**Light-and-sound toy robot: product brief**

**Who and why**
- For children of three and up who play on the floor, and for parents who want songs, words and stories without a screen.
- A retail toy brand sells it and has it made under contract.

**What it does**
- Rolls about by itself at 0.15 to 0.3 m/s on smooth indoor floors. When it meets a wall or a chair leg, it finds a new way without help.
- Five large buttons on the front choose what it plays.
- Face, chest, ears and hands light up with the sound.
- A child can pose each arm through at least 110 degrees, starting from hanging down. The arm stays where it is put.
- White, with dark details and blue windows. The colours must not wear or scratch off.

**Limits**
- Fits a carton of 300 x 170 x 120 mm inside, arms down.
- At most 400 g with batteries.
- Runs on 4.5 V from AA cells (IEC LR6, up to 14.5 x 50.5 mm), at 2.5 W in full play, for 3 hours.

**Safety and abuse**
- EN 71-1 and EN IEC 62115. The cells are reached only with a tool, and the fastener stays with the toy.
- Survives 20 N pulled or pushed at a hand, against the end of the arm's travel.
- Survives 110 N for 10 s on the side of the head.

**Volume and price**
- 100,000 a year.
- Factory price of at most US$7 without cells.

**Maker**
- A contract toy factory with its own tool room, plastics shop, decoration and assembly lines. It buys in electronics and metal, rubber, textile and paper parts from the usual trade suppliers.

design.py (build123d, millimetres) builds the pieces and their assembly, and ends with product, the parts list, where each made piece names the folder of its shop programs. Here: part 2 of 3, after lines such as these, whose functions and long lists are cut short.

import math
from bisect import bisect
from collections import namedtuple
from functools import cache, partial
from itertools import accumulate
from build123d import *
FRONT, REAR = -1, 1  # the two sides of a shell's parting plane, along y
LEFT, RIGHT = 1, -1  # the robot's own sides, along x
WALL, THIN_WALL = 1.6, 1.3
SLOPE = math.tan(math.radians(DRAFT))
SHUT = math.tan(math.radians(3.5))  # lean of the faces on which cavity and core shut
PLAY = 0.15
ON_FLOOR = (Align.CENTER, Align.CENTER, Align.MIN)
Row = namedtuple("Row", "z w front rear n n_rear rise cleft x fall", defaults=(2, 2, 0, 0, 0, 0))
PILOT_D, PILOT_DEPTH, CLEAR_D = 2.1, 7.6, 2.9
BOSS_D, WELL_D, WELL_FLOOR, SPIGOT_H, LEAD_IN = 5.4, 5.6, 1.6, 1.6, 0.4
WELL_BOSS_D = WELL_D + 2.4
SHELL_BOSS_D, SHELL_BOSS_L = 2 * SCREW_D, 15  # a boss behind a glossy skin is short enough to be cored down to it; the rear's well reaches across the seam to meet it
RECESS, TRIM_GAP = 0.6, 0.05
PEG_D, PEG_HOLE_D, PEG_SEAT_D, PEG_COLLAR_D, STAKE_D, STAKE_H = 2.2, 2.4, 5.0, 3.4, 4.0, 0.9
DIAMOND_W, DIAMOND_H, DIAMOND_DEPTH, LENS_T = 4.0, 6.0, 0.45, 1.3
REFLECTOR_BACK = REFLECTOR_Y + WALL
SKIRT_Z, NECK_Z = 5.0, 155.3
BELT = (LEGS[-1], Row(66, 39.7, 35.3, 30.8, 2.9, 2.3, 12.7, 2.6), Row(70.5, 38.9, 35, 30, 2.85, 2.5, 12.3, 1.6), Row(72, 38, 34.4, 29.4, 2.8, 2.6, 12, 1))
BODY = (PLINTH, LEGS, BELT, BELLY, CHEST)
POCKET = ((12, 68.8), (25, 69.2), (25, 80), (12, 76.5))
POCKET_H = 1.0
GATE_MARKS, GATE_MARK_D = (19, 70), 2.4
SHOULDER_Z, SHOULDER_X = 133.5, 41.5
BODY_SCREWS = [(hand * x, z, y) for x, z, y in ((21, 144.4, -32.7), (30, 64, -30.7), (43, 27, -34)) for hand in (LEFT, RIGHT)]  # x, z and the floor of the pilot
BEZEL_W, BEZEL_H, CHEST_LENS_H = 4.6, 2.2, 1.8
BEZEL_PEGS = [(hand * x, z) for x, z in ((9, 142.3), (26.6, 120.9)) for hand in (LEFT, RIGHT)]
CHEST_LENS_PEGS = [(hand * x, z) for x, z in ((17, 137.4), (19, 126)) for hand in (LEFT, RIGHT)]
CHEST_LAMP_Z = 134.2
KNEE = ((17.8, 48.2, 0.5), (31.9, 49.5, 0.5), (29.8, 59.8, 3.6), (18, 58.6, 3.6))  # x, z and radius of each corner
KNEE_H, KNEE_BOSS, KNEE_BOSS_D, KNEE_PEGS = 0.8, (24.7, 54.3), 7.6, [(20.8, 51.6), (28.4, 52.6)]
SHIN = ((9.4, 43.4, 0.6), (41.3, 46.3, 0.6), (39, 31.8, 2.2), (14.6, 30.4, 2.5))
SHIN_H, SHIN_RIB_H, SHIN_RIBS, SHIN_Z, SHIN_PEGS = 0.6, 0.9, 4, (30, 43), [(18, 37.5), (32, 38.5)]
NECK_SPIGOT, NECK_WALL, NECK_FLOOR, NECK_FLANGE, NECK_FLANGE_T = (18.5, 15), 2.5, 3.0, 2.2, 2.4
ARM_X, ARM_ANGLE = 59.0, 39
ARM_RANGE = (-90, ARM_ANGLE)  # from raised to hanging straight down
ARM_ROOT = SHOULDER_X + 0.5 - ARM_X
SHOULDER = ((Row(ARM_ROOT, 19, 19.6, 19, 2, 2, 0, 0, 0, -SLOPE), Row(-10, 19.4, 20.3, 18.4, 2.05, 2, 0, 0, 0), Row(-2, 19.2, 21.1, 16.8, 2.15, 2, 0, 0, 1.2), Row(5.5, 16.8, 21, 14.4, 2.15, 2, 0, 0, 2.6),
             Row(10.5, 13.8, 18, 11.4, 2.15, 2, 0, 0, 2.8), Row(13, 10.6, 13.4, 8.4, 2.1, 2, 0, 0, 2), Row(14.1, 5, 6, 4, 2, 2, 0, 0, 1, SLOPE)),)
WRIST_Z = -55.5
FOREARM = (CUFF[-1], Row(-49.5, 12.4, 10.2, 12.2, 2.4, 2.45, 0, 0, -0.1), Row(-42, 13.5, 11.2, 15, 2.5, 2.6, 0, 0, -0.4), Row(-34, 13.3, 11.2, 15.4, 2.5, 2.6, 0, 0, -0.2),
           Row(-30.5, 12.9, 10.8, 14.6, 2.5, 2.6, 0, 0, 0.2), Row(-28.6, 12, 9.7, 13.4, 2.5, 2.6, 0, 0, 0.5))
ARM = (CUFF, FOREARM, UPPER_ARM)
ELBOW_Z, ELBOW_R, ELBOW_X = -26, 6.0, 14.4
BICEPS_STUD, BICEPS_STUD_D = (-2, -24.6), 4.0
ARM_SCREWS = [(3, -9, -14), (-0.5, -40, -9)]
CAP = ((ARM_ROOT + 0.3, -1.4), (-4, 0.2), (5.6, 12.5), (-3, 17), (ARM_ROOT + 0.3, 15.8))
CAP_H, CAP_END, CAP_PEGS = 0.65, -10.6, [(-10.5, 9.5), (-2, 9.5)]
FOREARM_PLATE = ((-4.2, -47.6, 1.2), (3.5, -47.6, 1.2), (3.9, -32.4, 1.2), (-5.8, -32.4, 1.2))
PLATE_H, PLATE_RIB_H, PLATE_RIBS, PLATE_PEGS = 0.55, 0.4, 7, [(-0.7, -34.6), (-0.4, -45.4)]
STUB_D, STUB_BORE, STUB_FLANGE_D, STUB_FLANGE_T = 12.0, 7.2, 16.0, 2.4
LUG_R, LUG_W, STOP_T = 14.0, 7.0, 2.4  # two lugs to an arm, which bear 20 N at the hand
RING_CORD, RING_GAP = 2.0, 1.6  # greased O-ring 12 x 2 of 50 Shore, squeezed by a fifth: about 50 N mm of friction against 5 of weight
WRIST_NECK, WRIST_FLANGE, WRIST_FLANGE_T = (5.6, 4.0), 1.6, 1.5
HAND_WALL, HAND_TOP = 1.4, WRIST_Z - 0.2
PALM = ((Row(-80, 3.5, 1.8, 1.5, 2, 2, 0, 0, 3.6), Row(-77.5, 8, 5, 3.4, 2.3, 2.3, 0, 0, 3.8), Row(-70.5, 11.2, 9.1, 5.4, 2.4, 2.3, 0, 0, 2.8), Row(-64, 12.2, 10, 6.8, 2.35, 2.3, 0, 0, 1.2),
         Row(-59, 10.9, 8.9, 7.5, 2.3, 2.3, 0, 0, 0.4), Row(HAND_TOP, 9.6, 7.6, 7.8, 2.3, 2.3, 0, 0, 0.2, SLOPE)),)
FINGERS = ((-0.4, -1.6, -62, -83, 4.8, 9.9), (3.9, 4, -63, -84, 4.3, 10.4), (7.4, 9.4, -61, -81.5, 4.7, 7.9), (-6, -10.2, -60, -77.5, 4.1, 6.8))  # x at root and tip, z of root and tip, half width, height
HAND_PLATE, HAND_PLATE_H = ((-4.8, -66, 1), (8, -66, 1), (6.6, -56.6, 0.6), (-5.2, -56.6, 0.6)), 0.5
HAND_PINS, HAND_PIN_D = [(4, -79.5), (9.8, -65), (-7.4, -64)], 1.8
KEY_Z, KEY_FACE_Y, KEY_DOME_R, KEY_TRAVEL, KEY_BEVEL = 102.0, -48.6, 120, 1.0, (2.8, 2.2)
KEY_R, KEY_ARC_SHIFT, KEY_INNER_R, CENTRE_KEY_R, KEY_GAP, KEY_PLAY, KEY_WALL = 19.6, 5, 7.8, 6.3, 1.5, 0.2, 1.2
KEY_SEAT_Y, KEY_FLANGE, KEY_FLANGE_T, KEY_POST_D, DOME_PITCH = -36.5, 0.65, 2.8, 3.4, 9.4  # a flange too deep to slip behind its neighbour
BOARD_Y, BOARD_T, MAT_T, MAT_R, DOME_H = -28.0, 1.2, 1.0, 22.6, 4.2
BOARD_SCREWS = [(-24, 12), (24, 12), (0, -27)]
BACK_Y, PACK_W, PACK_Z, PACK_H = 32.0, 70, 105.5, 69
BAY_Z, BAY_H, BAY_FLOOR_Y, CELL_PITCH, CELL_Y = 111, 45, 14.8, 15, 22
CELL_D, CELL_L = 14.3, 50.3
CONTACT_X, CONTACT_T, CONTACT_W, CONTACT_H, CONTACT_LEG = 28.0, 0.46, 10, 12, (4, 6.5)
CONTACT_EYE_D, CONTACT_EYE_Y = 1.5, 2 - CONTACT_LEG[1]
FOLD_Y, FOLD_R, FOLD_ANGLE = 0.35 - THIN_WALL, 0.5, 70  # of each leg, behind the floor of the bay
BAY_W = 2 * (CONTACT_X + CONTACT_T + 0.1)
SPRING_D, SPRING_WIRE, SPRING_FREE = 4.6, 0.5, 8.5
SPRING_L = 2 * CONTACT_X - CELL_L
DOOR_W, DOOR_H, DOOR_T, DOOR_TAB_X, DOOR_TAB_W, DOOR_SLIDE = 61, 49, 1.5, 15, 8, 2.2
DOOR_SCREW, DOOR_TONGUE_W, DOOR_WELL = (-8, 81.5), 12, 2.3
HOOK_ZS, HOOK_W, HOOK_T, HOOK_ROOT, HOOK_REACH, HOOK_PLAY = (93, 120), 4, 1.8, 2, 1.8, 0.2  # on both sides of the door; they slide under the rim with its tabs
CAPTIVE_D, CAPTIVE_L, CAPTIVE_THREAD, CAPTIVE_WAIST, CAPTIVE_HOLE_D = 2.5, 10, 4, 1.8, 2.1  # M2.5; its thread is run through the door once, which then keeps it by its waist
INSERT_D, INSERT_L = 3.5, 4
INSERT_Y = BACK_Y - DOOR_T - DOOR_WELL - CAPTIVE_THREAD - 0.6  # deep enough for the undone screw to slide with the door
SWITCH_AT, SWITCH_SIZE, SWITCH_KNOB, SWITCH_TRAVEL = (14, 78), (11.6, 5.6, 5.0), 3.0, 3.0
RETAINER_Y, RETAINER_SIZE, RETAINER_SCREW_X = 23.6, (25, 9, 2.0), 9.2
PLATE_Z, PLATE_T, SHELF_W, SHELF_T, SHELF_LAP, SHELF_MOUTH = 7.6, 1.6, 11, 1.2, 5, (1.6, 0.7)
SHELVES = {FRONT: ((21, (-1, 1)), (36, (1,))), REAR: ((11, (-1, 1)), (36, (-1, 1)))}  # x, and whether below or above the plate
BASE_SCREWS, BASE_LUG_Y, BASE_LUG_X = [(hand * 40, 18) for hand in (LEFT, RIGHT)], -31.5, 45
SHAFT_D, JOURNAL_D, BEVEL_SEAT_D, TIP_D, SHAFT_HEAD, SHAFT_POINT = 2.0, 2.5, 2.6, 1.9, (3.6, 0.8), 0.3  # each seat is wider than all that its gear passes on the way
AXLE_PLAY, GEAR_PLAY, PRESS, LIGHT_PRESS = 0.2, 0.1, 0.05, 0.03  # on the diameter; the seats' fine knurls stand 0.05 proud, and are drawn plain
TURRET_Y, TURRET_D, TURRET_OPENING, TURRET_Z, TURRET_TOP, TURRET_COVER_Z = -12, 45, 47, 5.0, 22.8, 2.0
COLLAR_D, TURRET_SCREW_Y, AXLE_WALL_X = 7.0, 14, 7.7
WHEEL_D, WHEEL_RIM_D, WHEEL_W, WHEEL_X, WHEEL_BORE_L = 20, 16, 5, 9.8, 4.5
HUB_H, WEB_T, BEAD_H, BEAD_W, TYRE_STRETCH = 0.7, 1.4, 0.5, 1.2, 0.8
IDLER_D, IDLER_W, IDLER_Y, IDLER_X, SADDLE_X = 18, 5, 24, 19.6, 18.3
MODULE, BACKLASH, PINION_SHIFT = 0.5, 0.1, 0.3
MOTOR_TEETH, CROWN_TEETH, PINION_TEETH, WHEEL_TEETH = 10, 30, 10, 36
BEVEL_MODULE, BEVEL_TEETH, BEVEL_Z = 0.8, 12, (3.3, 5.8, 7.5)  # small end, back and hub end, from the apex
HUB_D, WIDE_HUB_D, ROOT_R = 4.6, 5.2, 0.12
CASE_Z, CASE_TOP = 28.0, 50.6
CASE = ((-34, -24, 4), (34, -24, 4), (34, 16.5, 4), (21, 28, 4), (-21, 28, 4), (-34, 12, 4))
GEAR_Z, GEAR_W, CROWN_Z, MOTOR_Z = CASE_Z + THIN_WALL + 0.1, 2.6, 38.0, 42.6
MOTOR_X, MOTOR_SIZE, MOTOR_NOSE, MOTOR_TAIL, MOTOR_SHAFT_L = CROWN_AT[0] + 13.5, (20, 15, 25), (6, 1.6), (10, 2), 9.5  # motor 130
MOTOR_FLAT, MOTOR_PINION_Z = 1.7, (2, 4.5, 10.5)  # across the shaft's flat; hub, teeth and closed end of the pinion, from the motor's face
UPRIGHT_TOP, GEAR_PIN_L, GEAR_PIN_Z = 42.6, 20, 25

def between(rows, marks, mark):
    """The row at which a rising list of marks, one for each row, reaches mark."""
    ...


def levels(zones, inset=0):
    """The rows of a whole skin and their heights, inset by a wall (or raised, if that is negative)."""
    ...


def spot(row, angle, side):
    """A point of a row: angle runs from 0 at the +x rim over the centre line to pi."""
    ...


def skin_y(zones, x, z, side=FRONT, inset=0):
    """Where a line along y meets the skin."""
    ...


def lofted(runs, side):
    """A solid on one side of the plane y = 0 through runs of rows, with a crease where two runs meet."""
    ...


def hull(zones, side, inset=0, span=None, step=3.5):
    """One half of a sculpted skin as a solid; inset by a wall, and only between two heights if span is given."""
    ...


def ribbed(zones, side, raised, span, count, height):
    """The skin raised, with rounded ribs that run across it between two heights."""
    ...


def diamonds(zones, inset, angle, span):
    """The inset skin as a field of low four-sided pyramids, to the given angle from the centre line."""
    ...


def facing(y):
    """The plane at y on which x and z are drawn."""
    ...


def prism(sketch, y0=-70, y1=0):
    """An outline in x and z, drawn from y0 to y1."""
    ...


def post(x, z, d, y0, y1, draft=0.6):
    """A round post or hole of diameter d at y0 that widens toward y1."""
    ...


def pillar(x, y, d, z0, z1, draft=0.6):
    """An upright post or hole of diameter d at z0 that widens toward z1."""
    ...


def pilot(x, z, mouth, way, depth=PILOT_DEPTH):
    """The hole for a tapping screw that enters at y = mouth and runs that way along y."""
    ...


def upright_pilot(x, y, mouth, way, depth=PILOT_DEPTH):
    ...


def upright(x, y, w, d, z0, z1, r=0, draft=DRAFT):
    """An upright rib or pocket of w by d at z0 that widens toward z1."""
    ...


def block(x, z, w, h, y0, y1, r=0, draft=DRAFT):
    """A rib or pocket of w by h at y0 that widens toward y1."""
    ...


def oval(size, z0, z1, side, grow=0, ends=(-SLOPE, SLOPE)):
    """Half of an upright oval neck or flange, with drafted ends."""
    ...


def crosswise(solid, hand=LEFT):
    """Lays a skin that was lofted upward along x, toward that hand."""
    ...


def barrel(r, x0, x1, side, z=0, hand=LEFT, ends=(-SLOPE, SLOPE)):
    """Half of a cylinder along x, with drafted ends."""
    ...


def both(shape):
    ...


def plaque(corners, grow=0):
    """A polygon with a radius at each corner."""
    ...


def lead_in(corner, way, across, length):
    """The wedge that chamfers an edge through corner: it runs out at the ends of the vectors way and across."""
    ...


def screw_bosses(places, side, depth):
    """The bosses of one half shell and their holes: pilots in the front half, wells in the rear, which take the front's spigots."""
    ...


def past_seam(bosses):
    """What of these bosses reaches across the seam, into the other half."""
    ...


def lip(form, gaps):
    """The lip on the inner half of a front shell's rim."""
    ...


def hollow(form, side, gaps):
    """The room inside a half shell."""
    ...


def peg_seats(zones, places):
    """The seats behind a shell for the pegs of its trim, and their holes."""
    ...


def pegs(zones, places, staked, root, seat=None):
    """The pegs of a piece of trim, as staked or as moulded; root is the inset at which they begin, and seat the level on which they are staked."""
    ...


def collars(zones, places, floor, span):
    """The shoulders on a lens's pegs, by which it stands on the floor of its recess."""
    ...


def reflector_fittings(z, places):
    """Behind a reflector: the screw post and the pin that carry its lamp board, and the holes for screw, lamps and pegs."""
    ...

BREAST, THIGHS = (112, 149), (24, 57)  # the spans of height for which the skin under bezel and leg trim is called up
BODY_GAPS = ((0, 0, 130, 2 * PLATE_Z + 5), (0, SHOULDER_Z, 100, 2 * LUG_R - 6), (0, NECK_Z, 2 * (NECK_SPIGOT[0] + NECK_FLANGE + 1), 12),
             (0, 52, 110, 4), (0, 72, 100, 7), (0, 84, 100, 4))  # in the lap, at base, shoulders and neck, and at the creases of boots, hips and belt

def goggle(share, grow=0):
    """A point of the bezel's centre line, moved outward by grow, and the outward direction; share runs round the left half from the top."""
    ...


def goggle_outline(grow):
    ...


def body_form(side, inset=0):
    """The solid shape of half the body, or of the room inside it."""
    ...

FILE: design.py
@cache
def plate_outline(grow=0):
    """The base plate's outline, which follows the inside of the plinth."""
    rows, heights = levels(BODY, WALL + 0.6 - grow)
    row, edges = between(rows, heights, PLATE_Z), []
    for side in (FRONT, REAR):
        for start in (0, math.pi / 2):
            points = [spot(row, start + k * math.pi / 20, side) for k in range(11)]
            edges.append(Edge.make_spline([Vector(p.X, p.Y) for p in points]))
    return Face(Wire.combine(edges)[0])


def skirt_opening(side, inset=WALL):
    """The open underside of the plinth."""
    rows, heights = levels(BODY, inset + 0.2)
    row = between(rows, heights, PLATE_Z + 1)._replace(fall=0)
    return lofted([[row._replace(z=SKIRT_Z - 4, fall=-SHUT), row._replace(z=PLATE_Z + 1)]], side)


def shelves(side):
    """Ribs below and above the edge of the base plate, flared at their mouths; they lie on both sides of its beams."""
    ribs = []
    for x, ways in SHELVES[side]:
        edge = skin_y(BODY, x + SHELF_W / 2, PLATE_Z, side, WALL) - side * SHELF_LAP
        for way in ways:
            face = PLATE_Z + PLATE_T + 0.1 if way > 0 else PLATE_Z - 0.2
            ribs += both(block(x, face + way * SHELF_T / 2, SHELF_W, SHELF_T, edge, side * 56, 0, 0.5)
                         - lead_in((x, edge, face), (0, side * SHELF_MOUTH[0], 0), (0, 0, way * SHELF_MOUTH[1]), SHELF_W + 2))
    return ribs


def arm_stops(side):
    """A shelf behind each shoulder: one lug of the arm lies flat on it when the arm hangs, and the other meets its edge when it is raised."""
    sweep, near = math.radians(ARM_RANGE[1] - ARM_RANGE[0]), LUG_W / 2 + 0.05
    edge = (near - (near + STOP_T) * math.cos(sweep)) / math.sin(sweep)
    return both(block(SHOULDER_X - 3.3, SHOULDER_Z + side * (near + STOP_T / 2), 5.4, STOP_T, side * edge, side * 30, 0, 0.5))


def body_openings(side, grow=0):
    """The half holes in the rim for the neck and the shoulders."""
    shoulder = barrel(STUB_D / 2 + PLAY + grow, SHOULDER_X - WALL - 1, SHOULDER_X + 1, side, SHOULDER_Z, ends=(-SLOPE, SHUT))
    return [oval(NECK_SPIGOT, NECK_Z - WALL - 1.2, NECK_Z + 2, side, PLAY + grow, (-SLOPE, SHUT)), *both(shoulder)]


def body_shell(side, bosses):
    """Half the body, hollowed around the given bosses."""
    with BuildPart() as shell:
        add(body_form(side))
        add((hollow(body_form, side, BODY_GAPS) + skirt_opening(side)).cut(*bosses, *shelves(side), *arm_stops(side)), mode=Mode.SUBTRACT)
        add(body_openings(side), mode=Mode.SUBTRACT)
        add(both(lead_in((SHOULDER_X - WALL, 0, SHOULDER_Z), (0, side * 1.5, 0), (LEAD_IN + 0.05, 0, 0), STUB_FLANGE_D + 2)), mode=Mode.SUBTRACT)  # for the friction rings
        add(lead_in((0, 0, NECK_Z - WALL), (0, side * 1.5, 0), (0, 0, LEAD_IN), 2 * (NECK_SPIGOT[0] + NECK_FLANGE + 0.4)), mode=Mode.SUBTRACT)  # for the neck's flange
        add(lip(body_form, BODY_GAPS) if side == FRONT else past_seam(bosses[:len(BODY_SCREWS)]))
    return shell.part


def sector(grow=0):
    """The outline of the upper left key, about the keypad's centre."""
    with BuildSketch() as sketch:
        with Locations((-KEY_ARC_SHIFT, -KEY_ARC_SHIFT)):
            Circle(math.hypot(KEY_R + KEY_ARC_SHIFT, KEY_ARC_SHIFT) + grow)
        Circle(KEY_INNER_R - grow, mode=Mode.SUBTRACT)
        with Locations((KEY_GAP / 2 - grow, KEY_GAP / 2 - grow)):
            Rectangle(30, 30, align=Align.MIN, mode=Mode.INTERSECT)
        corners = sketch.vertices().sort_by_distance((0, 0, 0))
        fillet(corners[2:], 2.2 + grow)
        fillet(sketch.vertices().sort_by_distance((0, 0, 0))[:2], 1.3 + grow)
    return sketch.sketch


KEYPAD = facing(0).location * Pos(0, KEY_Z)  # z of a key points to the front


def key_wells():
    """The five openings of the keypad."""
    wells = [Solid.extrude_taper(Pos(0, 0, -KEY_SEAT_Y - 0.2) * sector(KEY_PLAY + 0.05).face(), (0, 0, 9), 0.6).rotate(Axis.Z, 90 * k) for k in range(4)]
    return [KEYPAD * well for well in wells] + [post(0, KEY_Z, 2 * (CENTRE_KEY_R + KEY_PLAY) - 0.1, KEY_SEAT_Y - 9, KEY_SEAT_Y + 0.2)]


def make_body_front():
    bosses, holes = screw_bosses(BODY_SCREWS, FRONT, 52)
    trim = [(hand * x, z) for x, z in KNEE_PEGS + SHIN_PEGS for hand in (LEFT, RIGHT)]
    for more in (peg_seats(BODY, trim), reflector_fittings(CHEST_LAMP_Z, BEZEL_PEGS + CHEST_LENS_PEGS)):
        bosses, holes = bosses + more[0], holes + more[1]
    bosses += [post(x, z, PEG_SEAT_D, REFLECTOR_BACK, -50) for x, z in BEZEL_PEGS] + [post(x, z, SHELL_BOSS_D, BASE_LUG_Y, -52) for x, z in BASE_SCREWS]
    holes += [pilot(x, z, BASE_LUG_Y, -1, PILOT_DEPTH + 0.8) for x, z in BASE_SCREWS]
    mat_y = BOARD_Y - MAT_T + 0.1
    bosses.append(post(0, KEY_Z, 2 * MAT_R - 0.4, mat_y, -50) - post(0, KEY_Z, 2 * (KEY_R + KEY_FLANGE + 0.3), KEY_SEAT_Y, 0))
    bosses += [post(x, KEY_Z + z, BOSS_D, BOARD_Y, -50) for x, z in BOARD_SCREWS]
    holes += [pilot(x, KEY_Z + z, BOARD_Y, -1, PILOT_DEPTH - 0.2) for x, z in BOARD_SCREWS]
    with BuildPart() as body:
        add(body_shell(FRONT, bosses))
        add(both((prism(plaque(POCKET)) & hull((BELT,), FRONT, -POCKET_H)) - hull(BODY, FRONT, RECESS, (56, 84), 2)))
        add(prism(goggle_outline(BEZEL_W / 2 + PLAY)) - hull(BODY, FRONT, RECESS, BREAST), mode=Mode.SUBTRACT)
        for corners in (KNEE, SHIN):
            add(both(prism(plaque(corners, PLAY)) - hull(BODY, FRONT, RECESS, THIGHS)), mode=Mode.SUBTRACT)
        marks = [post(0, z, GATE_MARK_D, skin_y(BODY, 0, z) + 0.3, -60, 3) for z in GATE_MARKS]
        add([*holes, *key_wells(), *marks], mode=Mode.SUBTRACT)
    return body.part


DOOR_Y, DOOR_TOP = BACK_Y - DOOR_T, BAY_Z + DOOR_H / 2
HOOK_FLOOR_Y = DOOR_Y - HOOK_T - 2 * HOOK_PLAY
CELL_ZS = [BAY_Z + k * CELL_PITCH for k in (-1, 0, 1)]


def door_outline(grow=0, slide=0):
    """The battery door with the tongue for its screw; slide lengthens it downward."""
    with BuildSketch() as sketch:
        with Locations((0, BAY_Z - slide / 2)):
            RectangleRounded(DOOR_W + 2 * grow, DOOR_H + 2 * grow + slide, 2.5 + grow)
        with Locations((DOOR_SCREW[0], DOOR_SCREW[1] + 3 - slide / 2)):
            RectangleRounded(DOOR_TONGUE_W + 2 * grow, 15 + 2 * grow + slide, 3 + grow)
    return sketch.sketch


def tab_slots(grow=0):
    """Where the tabs of the door hook under the rim of its recess."""
    return [block(hand * DOOR_TAB_X, DOOR_TOP - 0.2, DOOR_TAB_W + 0.6 + 2 * grow, 2 * DOOR_SLIDE + 0.6, DOOR_Y + grow, DOOR_Y - 2.1, 0, 0) for hand in (LEFT, RIGHT)]


def side_hooks(y0, y1, grow=0, slide=0):
    """The outline of the door's side hooks, drawn from y0 to y1; slide lengthens it downward."""
    return [block(hand * (DOOR_W + HOOK_REACH - HOOK_ROOT) / 2, z - slide / 2, HOOK_ROOT + HOOK_REACH + 2 * grow, HOOK_W + 2 * grow + slide, y0, y1, 0, 0) for hand in (LEFT, RIGHT) for z in HOOK_ZS]


def hook_slots(grow=0):
    """Where the side hooks slide under the rim."""
    return side_hooks(DOOR_Y + grow, HOOK_FLOOR_Y, HOOK_PLAY + grow, DOOR_SLIDE)


def hook_notches():
    """Where the side hooks pass the rim while the door is slid down."""
    return [Pos(0, 0, -DOOR_SLIDE) * notch for notch in side_hooks(DOOR_Y, BACK_Y + 1, HOOK_PLAY)]


def door_well(grow=0):
    """The pocket in which the door's screw well slides."""
    d = WELL_BOSS_D + 2 * (PLAY + grow)
    return block(DOOR_SCREW[0], DOOR_SCREW[1] - DOOR_SLIDE / 2, d, d + DOOR_SLIDE, DOOR_Y - DOOR_WELL - grow, DOOR_Y + 0.5, d / 2 - 0.2)


def thread_slot(grow=0):
    """Under that pocket, the slot in which the end of the undone screw slides."""
    d = INSERT_D + 2 * (0.3 + grow)
    return block(DOOR_SCREW[0], DOOR_SCREW[1] - DOOR_SLIDE / 2, d, d + DOOR_SLIDE, INSERT_Y - grow, DOOR_Y, d / 2 - 0.2)


def make_body_rear():
    """Cell bay."""
    bosses, holes = screw_bosses(BODY_SCREWS, REAR, 52)
    w, h, t = SWITCH_SIZE
    retainer_screws = [(SWITCH_AT[0] + hand * RETAINER_SCREW_X, SWITCH_AT[1]) for hand in (LEFT, RIGHT)]
    bosses += [block(0, BAY_Z, BAY_W + 2 * THIN_WALL, BAY_H + 2 * THIN_WALL, BAY_FLOOR_Y - THIN_WALL, BACK_Y, 2),
               prism(door_outline(1.3, DOOR_SLIDE), DOOR_Y - THIN_WALL, BACK_Y), door_well(THIN_WALL), thread_slot(WALL), post(*DOOR_SCREW, 2 * INSERT_D, INSERT_Y - INSERT_L - 1.2 - THIN_WALL, INSERT_Y - 0.5),
               block(DOOR_SCREW[0], BAY_Z - BAY_H / 2 - 2, 7, 3, DOOR_Y - DOOR_WELL - THIN_WALL, BACK_Y),  # a web from the screw's pocket to the bay
               block(*SWITCH_AT, w + 2.6, h + 2.6, BACK_Y - WALL - t + 1, BACK_Y) - block(*SWITCH_AT, w + 0.2, h + 0.2, BACK_Y - WALL + 0.2, 20, 0, 0.5),
               *(post(*at, BOSS_D, RETAINER_Y, BACK_Y) for at in retainer_screws)]
    holes += [pilot(*at, RETAINER_Y, 1, BACK_Y - WALL - RETAINER_Y) for at in retainer_screws]
    dividers = [block(0, BAY_Z + k * CELL_PITCH / 2, 42, 1.2, BAY_FLOOR_Y + 4, BAY_FLOOR_Y - 1) for k in (-1, 1)]
    with BuildPart() as body:
        add(body_shell(REAR, bosses))
        add([prism(door_outline(PLAY, DOOR_SLIDE), DOOR_Y, BACK_Y + 1), door_well()], mode=Mode.SUBTRACT)
        add(block(0, BAY_Z, BAY_W, BAY_H, BAY_FLOOR_Y, BACK_Y + 1, 0.6).cut(*dividers), mode=Mode.SUBTRACT)
        add([block(hand * (CONTACT_X + CONTACT_T / 2 - 0.05), z, CONTACT_T + 0.2, CONTACT_LEG[0] + 2 * PLAY, BAY_FLOOR_Y + 1, BAY_FLOOR_Y - 3, 0, 0) for hand in (LEFT, RIGHT) for z in CELL_ZS], mode=Mode.SUBTRACT)
        add([*tab_slots(), *hook_slots(), *hook_notches(), thread_slot(), post(*DOOR_SCREW, INSERT_D, INSERT_Y - INSERT_L - 1.2, INSERT_Y + 0.5, 0)], mode=Mode.SUBTRACT)
        add([*holes, block(*SWITCH_AT, SWITCH_KNOB + SWITCH_TRAVEL + 0.6, SWITCH_KNOB + 0.6, BACK_Y - WALL - 0.5, BACK_Y + 1)], mode=Mode.SUBTRACT)
    return body.part


def make_battery_door():
    """Two tabs and four side hooks slide under the rim, two ribs keep the cells down, and the captive screw's head lies in a well."""
    with BuildPart() as door:
        with BuildSketch(facing(BACK_Y)):
            add(door_outline())
        extrude(amount=DOOR_T)
        for hand in (LEFT, RIGHT):
            add(block(hand * DOOR_TAB_X, DOOR_TOP - 1.4, DOOR_TAB_W, 2.8, DOOR_Y + 0.5, DOOR_Y - 0.5, 0, 0))
            add(block(hand * DOOR_TAB_X, DOOR_TOP - 0.4, DOOR_TAB_W, 2 * DOOR_SLIDE + 0.4, DOOR_Y - 0.2, DOOR_Y - 1.6, 0, 0))
            add(block(hand * 8, BAY_Z + 1, 1.0, 38, CELL_Y + CELL_D / 2 + 0.2, DOOR_Y + 0.5))
            add([block(hand * (DOOR_W - HOOK_ROOT) / 2, z, HOOK_ROOT, HOOK_W, DOOR_Y + 0.5, DOOR_Y - 0.5, 0, 0) for z in HOOK_ZS])
        add(side_hooks(DOOR_Y - HOOK_PLAY, HOOK_FLOOR_Y + HOOK_PLAY))
        add(post(*DOOR_SCREW, WELL_BOSS_D, DOOR_Y - DOOR_WELL, DOOR_Y + 0.5))
        add([post(*DOOR_SCREW, WELL_D, BACK_Y - DOOR_WELL, BACK_Y + 1), post(*DOOR_SCREW, CAPTIVE_HOLE_D, BACK_Y, DOOR_Y - DOOR_WELL - 1, 0)], mode=Mode.SUBTRACT)
    return door.part


def make_switch_retainer():
    """A bridge behind the switch, with a notch that passes its pins and wires."""
    (w, h, t), (switch_w, switch_h, switch_t) = RETAINER_SIZE, SWITCH_SIZE
    with BuildPart() as retainer:
        with BuildSketch():
            RectangleRounded(w, h, 2)
            with Locations((0, h / 2 - 2)):
                RectangleRounded(switch_w - 3.2, h, 1, mode=Mode.SUBTRACT)
            with GridLocations(2 * RETAINER_SCREW_X, 0, 2, 1):
                Circle(CLEAR_D / 2, mode=Mode.SUBTRACT)
        extrude(amount=t)
        with BuildSketch():
            with GridLocations(switch_w - 1.6, 0, 2, 1):
                Rectangle(1.2, switch_h - 0.4)
        extrude(amount=RETAINER_Y - (BACK_Y - WALL - switch_t))
    return retainer.part


FOLD_LENGTH = math.radians(FOLD_ANGLE) * (FOLD_R + CONTACT_T / 2)
FOLDED = Pos(0, FOLD_Y, -FOLD_R) * Rot(FOLD_ANGLE, 0, 0) * Pos(0, FOLD_LENGTH - FOLD_Y, FOLD_R)  # where the fold takes the end of a leg


def contact(cells, folded):
    """A flat plate across the ends of one or two cells, with a leg for each that passes the bay's floor and is folded over behind it."""
    with BuildPart() as plate:
        with BuildSketch():
            RectangleRounded(CONTACT_W + (cells - 1) * CELL_PITCH, CONTACT_H, 1, align=(Align.CENTER, Align.MIN))
            with GridLocations(CELL_PITCH, 0, cells, 1):
                with Locations((0, 1 - CONTACT_LEG[1] / 2)):
                    RectangleRounded(CONTACT_LEG[0], CONTACT_LEG[1] + 2, 1)
                with Locations((0, CONTACT_EYE_Y)):
                    Circle(CONTACT_EYE_D / 2, mode=Mode.SUBTRACT)
        extrude(amount=CONTACT_T)
        if folded:
            ends = split(plate.part, facing(FOLD_Y - FOLD_LENGTH), Keep.TOP, Mode.PRIVATE)
            split(bisect_by=facing(FOLD_Y), keep=Keep.BOTTOM)
            revolve(plate.faces().group_by(Axis.Y)[0], Axis((0, FOLD_Y, -FOLD_R), (1, 0, 0)), FOLD_ANGLE)
            add(FOLDED * ends)
    return plate.part


def make_contact_bridge(folded=True):
    return contact(2, folded)


def make_contact_terminal(folded=True):
    return contact(1, folded)


def make_contact_spring():
    with BuildPart() as spring:
        with BuildSketch():
            Circle(SPRING_D / 2)
            Circle(SPRING_D / 2 - SPRING_WIRE, mode=Mode.SUBTRACT)
        extrude(amount=SPRING_L)
    return spring.part


def make_chest_bezel(staked=True):
    """A half-round bead along the goggle line."""
    wires = []
    for k in range(37):
        points = []
        for turn in (0, 0.45, 1, math.pi / 2, math.pi - 1, math.pi - 0.45, math.pi):
            point = goggle(k / 36, BEZEL_W / 2 * math.cos(turn))[0]
            lift = 0.2 + (BEZEL_H + RECESS - 0.2) * math.sin(turn) ** 0.8 * (0 < turn < math.pi)
            points.append(Vector(point.X * (0 < k < 36), skin_y(BODY, point.X, point.Y, FRONT, RECESS) - lift * 1.1, point.Y))
        wires.append(Wire([Edge.make_spline(points, parameters=list(range(7))), Edge.make_line(points[-1], points[0])]))
    with BuildPart() as bezel:
        add(both(Solid.make_loft(wires)))
        add([peg.split(facing(skin_y(BODY, x, z) - 0.9), Keep.BOTTOM) for peg, (x, z) in zip(pegs(BODY, BEZEL_PEGS, staked, RECESS, REFLECTOR_BACK), BEZEL_PEGS)])
    return bezel.part

def make_chest_lens(staked=True):
    with BuildPart() as lens:
        add(prism(goggle_outline(-BEZEL_W / 2 - 0.1)))
        add(hull(BODY, FRONT, -CHEST_LENS_H, BREAST), mode=Mode.INTERSECT)
        add(diamonds(BODY, LENS_T - CHEST_LENS_H, 52, (119, 143)), mode=Mode.SUBTRACT)
        for stems in (collars(BODY, CHEST_LENS_PEGS, RECESS, BREAST), pegs(BODY, CHEST_LENS_PEGS, staked, -0.7, REFLECTOR_BACK)):
            add([stem & hull(BODY, FRONT, 0.6 - CHEST_LENS_H, BREAST) for stem in stems])
    return lens.part


@cache
def knee_plate(staked):
    x, z = KNEE_BOSS
    top, skin = skin_y(BODY, x, z, FRONT, -KNEE_H), hull(BODY, FRONT, -KNEE_H, THIGHS)
    slant = (skin_y(BODY, x + 2, z) - skin_y(BODY, x - 2, z)) / 4
    with BuildPart() as plate:
        add(prism(plaque(KNEE)) & skin)
        with Locations(Plane((x, top + 1.2, z), z_dir=(slant, -1, 0.15))):
            Cone(KNEE_BOSS_D / 2 + 0.8, KNEE_BOSS_D / 2 - 0.7, 2.2, align=ON_FLOOR)
            with Locations((0, 0, 2.2)):
                Cone(2.2, 1.3, 0.7, align=ON_FLOOR)
        add(hull(BODY, FRONT, RECESS - TRIM_GAP, THIGHS), mode=Mode.SUBTRACT)
        add([peg & hull(BODY, FRONT, -0.2, THIGHS) for peg in pegs(BODY, KNEE_PEGS, staked, RECESS)])
    return plate.part


@cache
def shin_grille(staked):
    with BuildPart() as grille:
        add(prism(plaque(SHIN)))
        add(hull(BODY, FRONT, RECESS - TRIM_GAP, THIGHS), mode=Mode.SUBTRACT)
        add(pegs(BODY, SHIN_PEGS, staked, RECESS))
        add(ribbed(BODY, FRONT, SHIN_H, SHIN_Z, SHIN_RIBS, SHIN_RIB_H), mode=Mode.INTERSECT)
    return grille.part


def make_left_knee_plate(staked=True):
    return knee_plate(staked)


def make_right_knee_plate(staked=True):
    return mirror(knee_plate(staked), Plane.YZ)


def make_left_shin_grille(staked=True):
    return shin_grille(staked)


def make_right_shin_grille(staked=True):
    return mirror(shin_grille(staked), Plane.YZ)


KEY_POST_Z = -BOARD_Y + DOME_H - 0.1


def key_crown(inset=0):
    """What lies under the faces of a sector key: a shallow dome, and the bevel along its outer edge."""
    (width, depth), r = KEY_BEVEL, math.hypot(KEY_R + KEY_ARC_SHIFT, KEY_ARC_SHIFT)
    crease = -KEY_FACE_Y - 1 - inset * math.hypot(width, depth) / width
    bevel = Solid.make_cone(r - width + 20 * width / depth, r - width - 5 * width / depth, 25, Plane((-KEY_ARC_SHIFT, -KEY_ARC_SHIFT, crease - 20), x_dir=(-1, 0, 0), z_dir=(0, 0, 1)))
    return Solid.make_sphere(KEY_DOME_R - inset, Plane((0, 0, -KEY_FACE_Y - KEY_DOME_R), x_dir=(0, 0, -1), z_dir=(1, 0, 0))) & bevel


def make_sector_key():
    """Hollow, with a bevelled face, a flange and the post that presses its rubber dome."""
    seat, face, at = -KEY_SEAT_Y, -KEY_FACE_Y, (DOME_PITCH, DOME_PITCH, KEY_POST_Z)
    room = Solid.extrude_taper(Pos(0, 0, seat - KEY_FLANGE_T) * sector(-KEY_WALL).face(), (0, 0, face - seat + KEY_FLANGE_T), 0.6) & key_crown(THIN_WALL)
    with BuildPart() as key:
        with BuildSketch(Plane.XY.offset(seat)):
            add(sector())
        extrude(amount=face - seat + 1, taper=0.6)
        add(key_crown(), mode=Mode.INTERSECT)
        crease = key.edges().sort_by(SortBy.LENGTH).filter_by(lambda edge: edge.center().Z > face - 1.5)[-1]
        fillet(crease, 2)
        top = key.faces().filter_by(lambda face: face.normal_at().Z > 0.5)
        fillet([edge for edge in top.edges() if sum(edge in face.edges() for face in top) == 1], 0.7)
        with BuildSketch(Plane.XY.offset(seat)):
            add(sector(KEY_FLANGE))
        extrude(amount=-KEY_FLANGE_T)
        add(room, mode=Mode.SUBTRACT)
        with Locations(at):
            Cone(KEY_POST_D / 2 - 0.15, KEY_POST_D / 2, face - KEY_POST_Z - 1.5, align=ON_FLOOR)
    return key.part


def make_centre_key():
    seat, face, r = -KEY_SEAT_Y, -KEY_FACE_Y, CENTRE_KEY_R
    back, roof = seat - KEY_FLANGE_T, face - THIN_WALL - 0.2
    with BuildPart() as key:
        with BuildSketch(Plane.XZ):
            with BuildLine():
                Polyline((0, face), (0, KEY_POST_Z), (KEY_POST_D / 2 - 0.15, KEY_POST_Z), (KEY_POST_D / 2, roof), (r - KEY_WALL - 0.15, roof), (r - KEY_WALL, back),
                         (r + KEY_FLANGE, back), (r + KEY_FLANGE, seat), (r, seat), (r - 0.15, face - 0.15))
                RadiusArc((r - 0.15, face - 0.15), (0, face), -KEY_DOME_R)
            make_face()
        revolve(axis=Axis.Z)
        fillet(key.edges().filter_by(GeomType.CIRCLE).filter_by(lambda edge: edge.is_closed).sort_by(Axis.Z)[-1], 0.9)
    return key.part


# Arms and hands

PLATE_FACE = (-50, -30)  # the heights between which the forearm plate lies
ARM_GAPS = ((ARM_ROOT, 0, 8, STUB_FLANGE_D + 2), (0, WRIST_Z, 30, 12), (-12, FOREARM[-1].z, 8, 5))  # in the lap, at stub, wrist and the elbow's crease


@cache
def arm_form(side, inset=0):
    """The solid shape of half the left arm, or of the room inside it."""
    with BuildPart() as form:
        add(hull(ARM, side, inset, step=2.5))
        add(crosswise(hull(SHOULDER, side, inset, step=2.5)))
        if not inset:
            add(crosswise(lofted([[Row(8, *[ELBOW_R + 1] * 3), Row(ELBOW_X - 0.8, *[ELBOW_R] * 3)], [Row(ELBOW_X - 0.8, *[ELBOW_R] * 3), Row(ELBOW_X, *[ELBOW_R - 1.2] * 3, fall=SLOPE)]], side)).moved(Pos(0, 0, ELBOW_Z)))
    return form.part


STUB_END = SHOULDER_X - WALL - RING_GAP - ARM_X  # the face of the flange that bears on the friction ring


def arm_openings(side, grow=0):
    """The half holes in the rim for the lamp's lead and the wrist."""
    return [barrel(STUB_BORE / 2 + grow, STUB_END - STUB_FLANGE_T - 1, ARM_ROOT + WALL + 1, side, ends=(-SHUT, SLOPE)),
            oval(WRIST_NECK, WRIST_Z - 1, WRIST_Z + WALL + 1, side, 0.1 + grow, (-SHUT, SLOPE))]


def arm_shell(side, bosses):
    """Half the left arm with its shoulder stub and stop lug, hollowed around the given bosses."""
    with BuildPart() as shell:
        add(arm_form(side))
        add(barrel(STUB_D / 2, STUB_END - 1, ARM_ROOT + 1, side))
        add(barrel(STUB_FLANGE_D / 2, SHOULDER_X + 0.02 - ARM_X, ARM_ROOT + 1, side))
        add(barrel(STUB_FLANGE_D / 2, STUB_END - STUB_FLANGE_T, STUB_END, side))
        add(block(STUB_END - STUB_FLANGE_T / 2, 0, STUB_FLANGE_T - 0.4, LUG_W, side * LUG_R, side * STUB_D / 2, 0, 0.5))
        add(hollow(arm_form, side, ARM_GAPS).cut(*bosses), mode=Mode.SUBTRACT)
        add(arm_openings(side), mode=Mode.SUBTRACT)
        if side == FRONT:
            add([*lip(arm_form, ARM_GAPS), *past_seam(bosses[:len(ARM_SCREWS)])])
    return shell.part


def cap_pegs():
    """The cap's pegs in the coordinates of the shoulder's rows."""
    return [(z, x) for x, z in CAP_PEGS]


def cap_outline(grow=0):
    """The cap's outline; grown, it runs out at the arm's root."""
    corners = [Vector(at) + Vector(way) * grow for at, way in zip(CAP, ((-9, -1.5), (0.4, -1), (1.1, 0), (0.1, 1), (-9, 0.5)))]
    with BuildSketch() as sketch:
        with BuildLine():
            Spline(*corners[:3], tangents=((1, 0.05), (0.15, 1)))
            Spline(*corners[2:], tangents=((0.15, 1), (-1, -0.1)), tangent_scalars=(0.5, 1))
            Line(corners[-1], corners[0])
        make_face()
    return sketch.sketch


def shoulder_skin(inset):
    """The shoulder's skin under and over the cap, run on past the arm's root."""
    first = SHOULDER[0][0]
    return crosswise(hull(((first._replace(z=first.z - 3, fall=0), first._replace(fall=0), *SHOULDER[0][1:]),), FRONT, inset, (first.z - 2, 11.5), 2.5))


@cache
def arm_front():
    bosses, holes = screw_bosses(ARM_SCREWS, FRONT, 26)
    seats, bores = peg_seats(SHOULDER, cap_pegs())
    more = peg_seats(ARM, PLATE_PEGS)
    x, z = BICEPS_STUD
    with BuildPart() as arm:
        add(arm_shell(FRONT, [*bosses, *map(crosswise, seats), *more[0]]))
        add(prism(cap_outline(PLAY), -30, CAP_END + PLAY) - shoulder_skin(RECESS), mode=Mode.SUBTRACT)
        add(prism(plaque(FOREARM_PLATE, PLAY)) - hull(ARM, FRONT, RECESS, PLATE_FACE, 2.5), mode=Mode.SUBTRACT)
        add(post(x, z, BICEPS_STUD_D, skin_y(ARM, x, z) - 0.5, skin_y(ARM, x, z) + 1.2, 25))
        add([*holes, *map(crosswise, bores), *more[1], post(x, z, BICEPS_STUD_D - 1.8, skin_y(ARM, x, z) - 0.25, -20, 15)], mode=Mode.SUBTRACT)
    return arm.part


@cache
def arm_rear():
    bosses, holes = screw_bosses(ARM_SCREWS, REAR, 26)
    with BuildPart() as arm:
        add(arm_shell(REAR, bosses))
        add(holes, mode=Mode.SUBTRACT)
    return arm.part


@cache
def shoulder_cap(staked):
    with BuildPart() as cap:
        add(prism(cap_outline(), -30, CAP_END))
        add(shoulder_skin(RECESS - TRIM_GAP), mode=Mode.SUBTRACT)
        add([crosswise(peg) for peg in pegs(SHOULDER, cap_pegs(), staked, RECESS)])
        add(shoulder_skin(-CAP_H), mode=Mode.INTERSECT)
    return cap.part


@cache
def forearm_plate(staked):
    with BuildPart() as plate:
        add(prism(plaque(FOREARM_PLATE)))
        add(hull(ARM, FRONT, RECESS - TRIM_GAP, PLATE_FACE, 2.5), mode=Mode.SUBTRACT)
        add(pegs(ARM, PLATE_PEGS, staked, RECESS))
        add(ribbed(ARM, FRONT, PLATE_H, (FOREARM_PLATE[0][1] - 0.1, FOREARM_PLATE[2][1] + 0.1), PLATE_RIBS, PLATE_RIB_H), mode=Mode.INTERSECT)
    return plate.part


def finger(sizes, side, inset):
    x0, x1, root, tip, w, high = sizes
    rows = []
    for share, wide, tall in ((0, 0.2, 0.1), (0.035, 0.55, 0.27), (0.13, 0.88, 0.48), (0.33, 1, 0.73), (0.62, 1, 0.97), (0.84, 0.92, 0.94), (1, 0.6, 0.6)):
        rows.append(Row(tip + (root - tip) * share, w * wide, high * tall, min(high * tall, w * wide) * 1.15, x=x1 + (x0 - x1) * share ** 1.5))
    return hull((tuple(rows),), side, inset, step=2)


@cache
def hand_form(side, inset=0):
    """The solid shape of the back or the palm of the left hand, or of the room inside it."""
    with BuildPart() as form:
        add(hull(PALM, side, inset, step=2))
        for sizes in FINGERS:
            add(finger(sizes, side, inset))
    return form.part


HAND_FLANGE_Z = WRIST_Z + WALL + 0.3
HAND_LAMP_Z = WRIST_Z + 1.0


def hand_openings(side, grow=0):
    """The half seat of the 3 mm lamp in the wrist."""
    return [oval((1.55, 1.55), HAND_TOP - HAND_WALL - 1, HAND_LAMP_Z + 0.5, side, grow), oval((2.1, 2.1), HAND_LAMP_Z - 0.05, HAND_LAMP_Z + 1.05, side, grow),
            oval((1.75, 1.75), HAND_LAMP_Z + 0.5, HAND_FLANGE_Z + WRIST_FLANGE_T + 1, side, grow)]


@cache
def hand_half(side):
    with BuildPart() as hand:
        add(hand_form(side))
        if side == FRONT:
            add(prism(plaque(HAND_PLATE), -20, -3) & hull(PALM, FRONT, -HAND_PLATE_H, (-70, HAND_TOP), 2))
        add([oval(WRIST_NECK, HAND_TOP - 0.6, HAND_FLANGE_Z + 0.6, side), oval(WRIST_NECK, HAND_FLANGE_Z, HAND_FLANGE_Z + WRIST_FLANGE_T, side, WRIST_FLANGE)])
        add(hand_form(side, HAND_WALL).cut(*(post(x, z, HAND_PIN_D + 2, side * 0.05, side * 12) for x, z in HAND_PINS)), mode=Mode.SUBTRACT)
        add(hand_openings(side), mode=Mode.SUBTRACT)
        if side == FRONT:
            add([post(x, z, HAND_PIN_D + 0.1, 1, -2.2, 0) for x, z in HAND_PINS], mode=Mode.SUBTRACT)
        else:
            add([post(x, z, HAND_PIN_D, -1.8, 0.5, 0) for x, z in HAND_PINS])
    return hand.part


def make_left_arm_front():
    return arm_front()


def make_right_arm_front():
    return mirror(arm_front(), Plane.YZ)


def make_left_arm_rear():
    return arm_rear()


def make_right_arm_rear():
    return mirror(arm_rear(), Plane.YZ)


def make_left_shoulder_cap(staked=True):
    return shoulder_cap(staked)


def make_right_shoulder_cap(staked=True):
    return mirror(shoulder_cap(staked), Plane.YZ)


def make_left_forearm_plate(staked=True):
    return forearm_plate(staked)


def make_right_forearm_plate(staked=True):
    return mirror(forearm_plate(staked), Plane.YZ)


def make_left_hand_back():
    return hand_half(FRONT)


def make_right_hand_back():
    return mirror(hand_half(FRONT), Plane.YZ)


def make_left_palm():
    return hand_half(REAR)


def make_right_palm():
    return mirror(hand_half(REAR), Plane.YZ)



PRESSURE = math.radians(20)
AXLE_Z, IDLER_Z = WHEEL_D / 2, IDLER_D / 2
SECOND_WHEEL_Z = GEAR_Z + GEAR_W + 1.4
THRUST_Z = TURRET_TOP + 0.3
MOTOR_PITCH_R = MODULE * MOTOR_TEETH / 2
UPRIGHT_Z, FINAL_TOP = AXLE_Z + BEVEL_Z[0] - SHAFT_HEAD[1], GEAR_Z + GEAR_W + 0.9
DRIVE_AXLE_X, IDLER_AXLE_X = WHEEL_X + WHEEL_BORE_L, IDLER_X + WHEEL_BORE_L


def involute(angle):
    return math.tan(angle) - angle


def toothed(teeth, flank):
    """A closed outline with a tooth on +x; flank lists radius and half angle from the root to the tip."""
    edges = []
    for k in range(teeth):
        up, down, following = ([Vector(r, 0).rotate(Axis.Z, math.degrees(2 * math.pi * j / teeth + sign * half)) for r, half in flank] for j, sign in ((k, -1), (k, 1), (k + 1, -1)))
        edges += [Edge.make_line(*up[:2]), Edge.make_three_point_arc(*up[1:]), Edge.make_line(up[-1], down[-1]), Edge.make_three_point_arc(*down[:0:-1]),
                  Edge.make_line(down[1], down[0]), Edge.make_line(down[0], following[0])]
    return Wire(edges)


def spur(teeth):
    """Involute teeth; pinions are shifted out, wheels in, and the wheels give the backlash."""
    shift, backlash = (PINION_SHIFT, 0) if teeth < 17 else (-PINION_SHIFT, BACKLASH)
    pitch = MODULE * teeth / 2
    base, root, tip = pitch * math.cos(PRESSURE), pitch - MODULE * (1.25 - shift), pitch + MODULE * (0.95 + shift)
    start = max(base, root + 0.1)

    def half(r):
        return (math.pi / 2 + 2 * shift * math.tan(PRESSURE) - backlash / MODULE) / teeth + involute(PRESSURE) - involute(math.acos(base / r))

    face = Face(toothed(teeth, [(root, half(start)), *((r, half(r)) for r in (start, (start + tip) / 2, tip))]))
    return face.fillet_2d(ROOT_R, [v for v in face.vertices() if Vector(v).length < root + 0.01]) if teeth < 17 else face


def bore(part_height, d, z0=0, blind=False):
    """A bore with a lead-in at each open end."""
    r, z1 = d / 2, z0 + part_height
    end = [(r, z1)] if blind else [(r, z1 - SHAFT_POINT), (r + SHAFT_POINT, z1)]
    return Solid.revolve(Face(Wire.make_polygon([(x, 0, z) for x, z in ((0, z0), (r + SHAFT_POINT, z0), (r, z0 + SHAFT_POINT), *end, (0, z1))])), 360, Axis.Z)


def motor_flat(grow=0):
    """What is cut off the motor's shaft for its flat."""
    return Solid.make_box(1, 4, 12, Plane((MOTOR_FLAT - SHAFT_D / 2 + grow, -2, MOTOR_NOSE[1] + 0.2)))


def make_motor_pinion():
    """Pressed lightly on the smooth shaft until its closed end meets it; the flat carries the torque."""
    hub, teeth, end = MOTOR_PINION_Z
    with BuildPart() as pinion:
        extrude(Pos(0, 0, teeth) * spur(MOTOR_TEETH), end - teeth, (0, 0, 1))
        with Locations((0, 0, hub)):
            Cylinder(WIDE_HUB_D / 2, teeth - hub, align=ON_FLOOR)
        add([bore(MOTOR_SHAFT_L - hub, SHAFT_D - LIGHT_PRESS, hub, True) - motor_flat(), pillar(0, 0, 1.2, hub + 0.65, hub, 45)], mode=Mode.SUBTRACT)
    return pinion.part


def crown_tooth_section(r):
    """The section of a crown tooth at radius r, as the rack that the motor pinion rolls on there."""
    rolling = r * MOTOR_TEETH / CROWN_TEETH
    angle = math.acos(MODULE * MOTOR_TEETH / 2 * math.cos(PRESSURE) / rolling)
    pinion = 2 * rolling * ((math.pi / 2 + 2 * PINION_SHIFT * math.tan(PRESSURE)) / MOTOR_TEETH + involute(PRESSURE) - involute(angle))
    half = [((2 * math.pi * r / CROWN_TEETH - pinion - BACKLASH) / 2 + (depth - rolling) * math.tan(angle), MOTOR_Z - depth) for depth in (MOTOR_PITCH_R + 0.85, MOTOR_PITCH_R - 0.28)]
    return Wire.make_polygon([(r, y, z) for y, z in half] + [(r, -y, z) for y, z in half[::-1]])


def make_crown_gear():
    """The crown that the motor drives, with its pinion below it; drawn at its height in the gearbox."""
    pitch, foot, top = MODULE * CROWN_TEETH / 2, SECOND_WHEEL_Z - 0.3, MOTOR_Z - 0.6
    with BuildPart() as gear:
        extrude(Pos(0, 0, foot) * spur(PINION_TEETH), CROWN_Z - foot)
        with Locations((0, 0, CROWN_Z)):
            Cylinder(pitch + 1, MOTOR_Z - MOTOR_PITCH_R - 0.8 - CROWN_Z, align=ON_FLOOR)
            Cylinder(2.1, top - CROWN_Z, align=ON_FLOOR)
        with PolarLocations(0, CROWN_TEETH):
            add(Solid.make_loft([crown_tooth_section(r) for r in (pitch - 0.1, pitch + 0.75)], True))
        add(bore(top - foot, SHAFT_D + GEAR_PLAY, foot), mode=Mode.SUBTRACT)
    return gear.part


def web_relief(z, grow=0):
    """The hollow that leaves a gear wheel with a thin web between hub and rim."""
    return Solid.make_cylinder(7 + grow, 2, Plane.XY.offset(z)) - Solid.make_cylinder(HUB_D / 2 - grow, 2, Plane.XY.offset(z))


def make_second_gear():
    top = SECOND_WHEEL_Z + GEAR_W
    with BuildPart() as gear:
        extrude(Pos(0, 0, GEAR_Z) * spur(PINION_TEETH), SECOND_WHEEL_Z - GEAR_Z)
        extrude(Pos(0, 0, SECOND_WHEEL_Z) * spur(WHEEL_TEETH), GEAR_W)
        add([web_relief(top - 1.1), bore(top - GEAR_Z, SHAFT_D + GEAR_PLAY, GEAR_Z)], mode=Mode.SUBTRACT)
    return gear.part


def make_final_gear():
    foot, top = GEAR_Z + 0.6, FINAL_TOP
    with BuildPart() as gear:
        extrude(Pos(0, 0, foot) * spur(WHEEL_TEETH), GEAR_W)
        add(web_relief(foot + GEAR_W - 1.1), mode=Mode.SUBTRACT)
        with Locations((0, 0, GEAR_Z)):
            Cylinder(HUB_D / 2, top - GEAR_Z, align=ON_FLOOR)
        add(bore(top - GEAR_Z, SHAFT_D - PRESS, GEAR_Z), mode=Mode.SUBTRACT)
    return gear.part


def make_bevel_gear():
    """One of an equal pair, with the apex of its cone at the origin."""
    small, back, end = BEVEL_Z
    pitch, cone = math.pi / 4, BEVEL_MODULE * BEVEL_TEETH / 2 * math.sqrt(2)
    base = math.asin(math.sin(pitch) * math.cos(PRESSURE))
    root, tip = pitch - math.atan(1.25 * BEVEL_MODULE / cone), pitch + math.atan(0.95 * BEVEL_MODULE / cone)

    def rolled(polar):
        return math.acos(min(math.cos(polar) / math.cos(base), 1)) / math.sin(base) - math.acos(min(math.tan(base) / math.tan(polar), 1))

    def half(polar):
        return (math.pi / 2 - 0.6 * BACKLASH / BEVEL_MODULE) / BEVEL_TEETH + rolled(pitch) - rolled(max(polar, base))

    ends = [Pos(0, 0, z) * toothed(BEVEL_TEETH, [(z * math.tan(polar), half(polar)) for polar in (root, base, (base + tip) / 2, tip)]) for z in (small, back)]
    with BuildPart() as gear:
        add(Solid.make_loft(ends, True))
        Cylinder(cone * math.sin(tip) + 0.1, back + 1, align=ON_FLOOR, mode=Mode.INTERSECT)
        with Locations((0, 0, back)):
            Cylinder(WIDE_HUB_D / 2, end - back, align=ON_FLOOR)
        add(bore(end - small, BEVEL_SEAT_D - PRESS, small), mode=Mode.SUBTRACT)
    return gear.part


def shaft(steps):
    """A headed shaft through diameters at heights along z, pointed at both ends."""
    (d0, z0), *middle, (d1, z1) = steps
    corners = [(0, z0), (d0 - 2 * SHAFT_POINT, z0), (d0, z0 + SHAFT_POINT), *middle, (d1, z1 - SHAFT_POINT), (d1 - 2 * SHAFT_POINT, z1), (0, z1)]
    with BuildPart() as rod:
        with BuildSketch(Plane.XZ):
            Polygon(*[(d / 2, z) for d, z in corners], align=None)
        revolve(axis=Axis.Z)
    return rod.part


def bevel_seat(apex):
    """The shoulder against which a bevel gear is pressed, and its seat."""
    small, end = apex + BEVEL_Z[0], apex + BEVEL_Z[2]
    return [(SHAFT_HEAD[0], small), (BEVEL_SEAT_D, small), (BEVEL_SEAT_D, end - SHAFT_POINT), (JOURNAL_D, end - SHAFT_POINT + 0.1)]


def make_upright_shaft():
    """The final gear stops on the cone of the journal, while an anvil bears on the head."""
    cone = GEAR_Z + SHAFT_POINT - PRESS / 2
    return shaft([(SHAFT_HEAD[0], UPRIGHT_Z), *bevel_seat(AXLE_Z), (JOURNAL_D, cone - (JOURNAL_D - SHAFT_D) / 2), (SHAFT_D, cone), (SHAFT_D, FINAL_TOP), (TIP_D, FINAL_TOP + 0.1), (TIP_D, UPRIGHT_TOP)])


def make_drive_axle():
    journal, collar = WHEEL_X - (JOURNAL_D - SHAFT_D) / 2, BEVEL_Z[0] - SHAFT_HEAD[1]
    return shaft([(SHAFT_D, -DRIVE_AXLE_X), (SHAFT_D, -WHEEL_X), (JOURNAL_D, -journal), (JOURNAL_D, collar), (SHAFT_HEAD[0], collar), *bevel_seat(0),
                  (JOURNAL_D, journal), (SHAFT_D, WHEEL_X), (SHAFT_D, DRIVE_AXLE_X)])


def make_idler_axle():
    return shaft([(SHAFT_D, -IDLER_AXLE_X), (SHAFT_D, IDLER_AXLE_X)])


def wheel(d, width, bead=0):
    """A hub that stands out on the inner side and stops on the axle's end, a web on the outer, and a rim that is widest in its middle, where a bead may keep a tyre on."""
    r, web, middle, top = d / 2, HUB_H + width - WEB_T, HUB_H + width / 2, HUB_H + width
    crown = [(r, middle - BEAD_W / 2), (r + bead, middle - BEAD_W / 4), (r + bead, middle + BEAD_W / 4), (r, middle + BEAD_W / 2)] if bead else [(r, middle)]
    with BuildPart() as part:
        with BuildSketch(Plane.XZ):
            Polygon((0, 0), (HUB_D / 2, 0), (HUB_D / 2 + 0.05, web), (r - 1.4, web), (r - 1.3, HUB_H), (r - 0.35, HUB_H), (r - 0.05, HUB_H + 0.3), *crown,
                    (r - 0.05, top - 0.3), (r - 0.35, top), (0, top), align=None)
        revolve(axis=Axis.Z)
        add(bore(WHEEL_BORE_L, SHAFT_D - PRESS, blind=True), mode=Mode.SUBTRACT)
    return part.part


def make_drive_wheel():
    return wheel(WHEEL_RIM_D, WHEEL_W, BEAD_H)


def make_idler_wheel():
    return wheel(IDLER_D, IDLER_W)


def make_tyre():
    """Stretched over the rim, with a groove for its bead."""
    r, middle = (WHEEL_RIM_D - TYRE_STRETCH) / 2, WHEEL_W / 2
    with BuildPart() as tyre:
        with BuildSketch(Plane.XZ) as section:
            Polygon((r, 0), (WHEEL_D / 2, 0), (WHEEL_D / 2, WHEEL_W), (r, WHEEL_W),
                    (r, middle + BEAD_W / 2), (r + BEAD_H, middle + BEAD_W / 4), (r + BEAD_H, middle - BEAD_W / 4), (r, middle - BEAD_W / 2), align=None)
            fillet(section.vertices().group_by(Axis.X)[-1], 0.7)
        revolve(axis=Axis.Z)
    return tyre.part


def axle_slot(x, y, z, d, length, way):
    """A round-ended slot for an axle along x that opens upward (way 1) or downward (-1)."""
    return Solid.extrude(Plane.YZ.offset(x - length / 2) * Pos(y, z + way * 10) * plaque([(-d / 2, -way * (10 + d / 2), d / 2 - 0.01), (d / 2, -way * (10 + d / 2), d / 2 - 0.01), (d / 2 + 0.3, 0), (-d / 2 - 0.3, 0)]).face(), (length, 0, 0))


TURRET_SEAT_Z = 6.2  # where the cover's screw wells meet the turret's bosses
BEARING_D, IDLER_BEARING_D = JOURNAL_D + AXLE_PLAY, SHAFT_D + AXLE_PLAY


def make_turret():
    roof, keeper, foot = TURRET_TOP - THIN_WALL, AXLE_Z - BEARING_D / 2 + 0.2, AXLE_Z + BEVEL_Z[2] + 0.2
    with BuildPart() as turret:
        add(pillar(0, 0, TURRET_D - 0.5, TURRET_TOP, TURRET_Z, 0.8))
        add(pillar(0, 0, TURRET_D - 0.5 - 2 * THIN_WALL, roof, TURRET_Z - 1, 0.8), mode=Mode.SUBTRACT)
        add([pillar(0, 0, COLLAR_D + 3.4, THRUST_Z, roof + 0.5), pillar(0, 0, COLLAR_D - 0.1, CASE_Z - 0.3, TURRET_TOP), pillar(0, 0, BOSS_D, foot, roof + 0.5)])
        for hand in (LEFT, RIGHT):
            add(upright(hand * (AXLE_WALL_X + 1), 0, 1.7, 9, keeper, roof + 0.5, 0, 0.5))
            add(pillar(0, hand * TURRET_SCREW_Y, BOSS_D, TURRET_SEAT_Z, roof + 0.5))
            add(upright_pilot(0, hand * TURRET_SCREW_Y, TURRET_SEAT_Z, 1, 12), mode=Mode.SUBTRACT)
        add(axle_slot(0, 0, AXLE_Z, BEARING_D, 2 * WHEEL_X + 2, -1), mode=Mode.SUBTRACT)
        add([*(pillar(0, 0, BEARING_D, roof + THIN_WALL / 2, end) for end in (AXLE_Z, CASE_Z)), pillar(0, 0, BEARING_D, foot + 0.4, foot - 0.1, 35)], mode=Mode.SUBTRACT)
    return turret.part


def make_turret_cover():
    r, floor, rim = TURRET_D / 2, TURRET_COVER_Z + 1.5, TURRET_Z - 0.1
    with BuildPart() as cover:
        with BuildSketch(Plane.XZ):
            Polygon((0, TURRET_COVER_Z), (r - 2.3, TURRET_COVER_Z), (r, rim - 0.8), (r, rim), (r - THIN_WALL - PLAY, rim), (r - THIN_WALL - 0.3, rim + 1.3), (r - 2.6, rim + 1.3), (r - 2.8, floor), (0, floor), align=None)
        revolve(axis=Axis.Z)
        for hand in (LEFT, RIGHT):
            add(upright(hand * (AXLE_WALL_X + 1), 0, 1.4, 6, AXLE_Z - BEARING_D / 2 - 0.05, floor - 0.5, 0, 0.5))
            add(pillar(0, hand * TURRET_SCREW_Y, WELL_BOSS_D, TURRET_SEAT_Z, floor - 0.5))
            add([pillar(0, hand * TURRET_SCREW_Y, WELL_D, TURRET_SEAT_Z - WELL_FLOOR, 0), pillar(0, hand * TURRET_SCREW_Y, CLEAR_D, 0, 9, 0)], mode=Mode.SUBTRACT)
            add(upright(hand * (WHEEL_X + HUB_H + WHEEL_W / 2), 0, WHEEL_W + 1.2, 17, 0, 9, 1, 0), mode=Mode.SUBTRACT)
    return cover.part


def case_walls(grow, z0, z1):
    """The gearbox's outline as a drafted block; grow is taken at the rim."""
    return Solid.make_loft([Pos(0, 0, z) * plaque(CASE, grow - (CASE_TOP - z) * SLOPE).wire() for z in (z0, z1)], True)
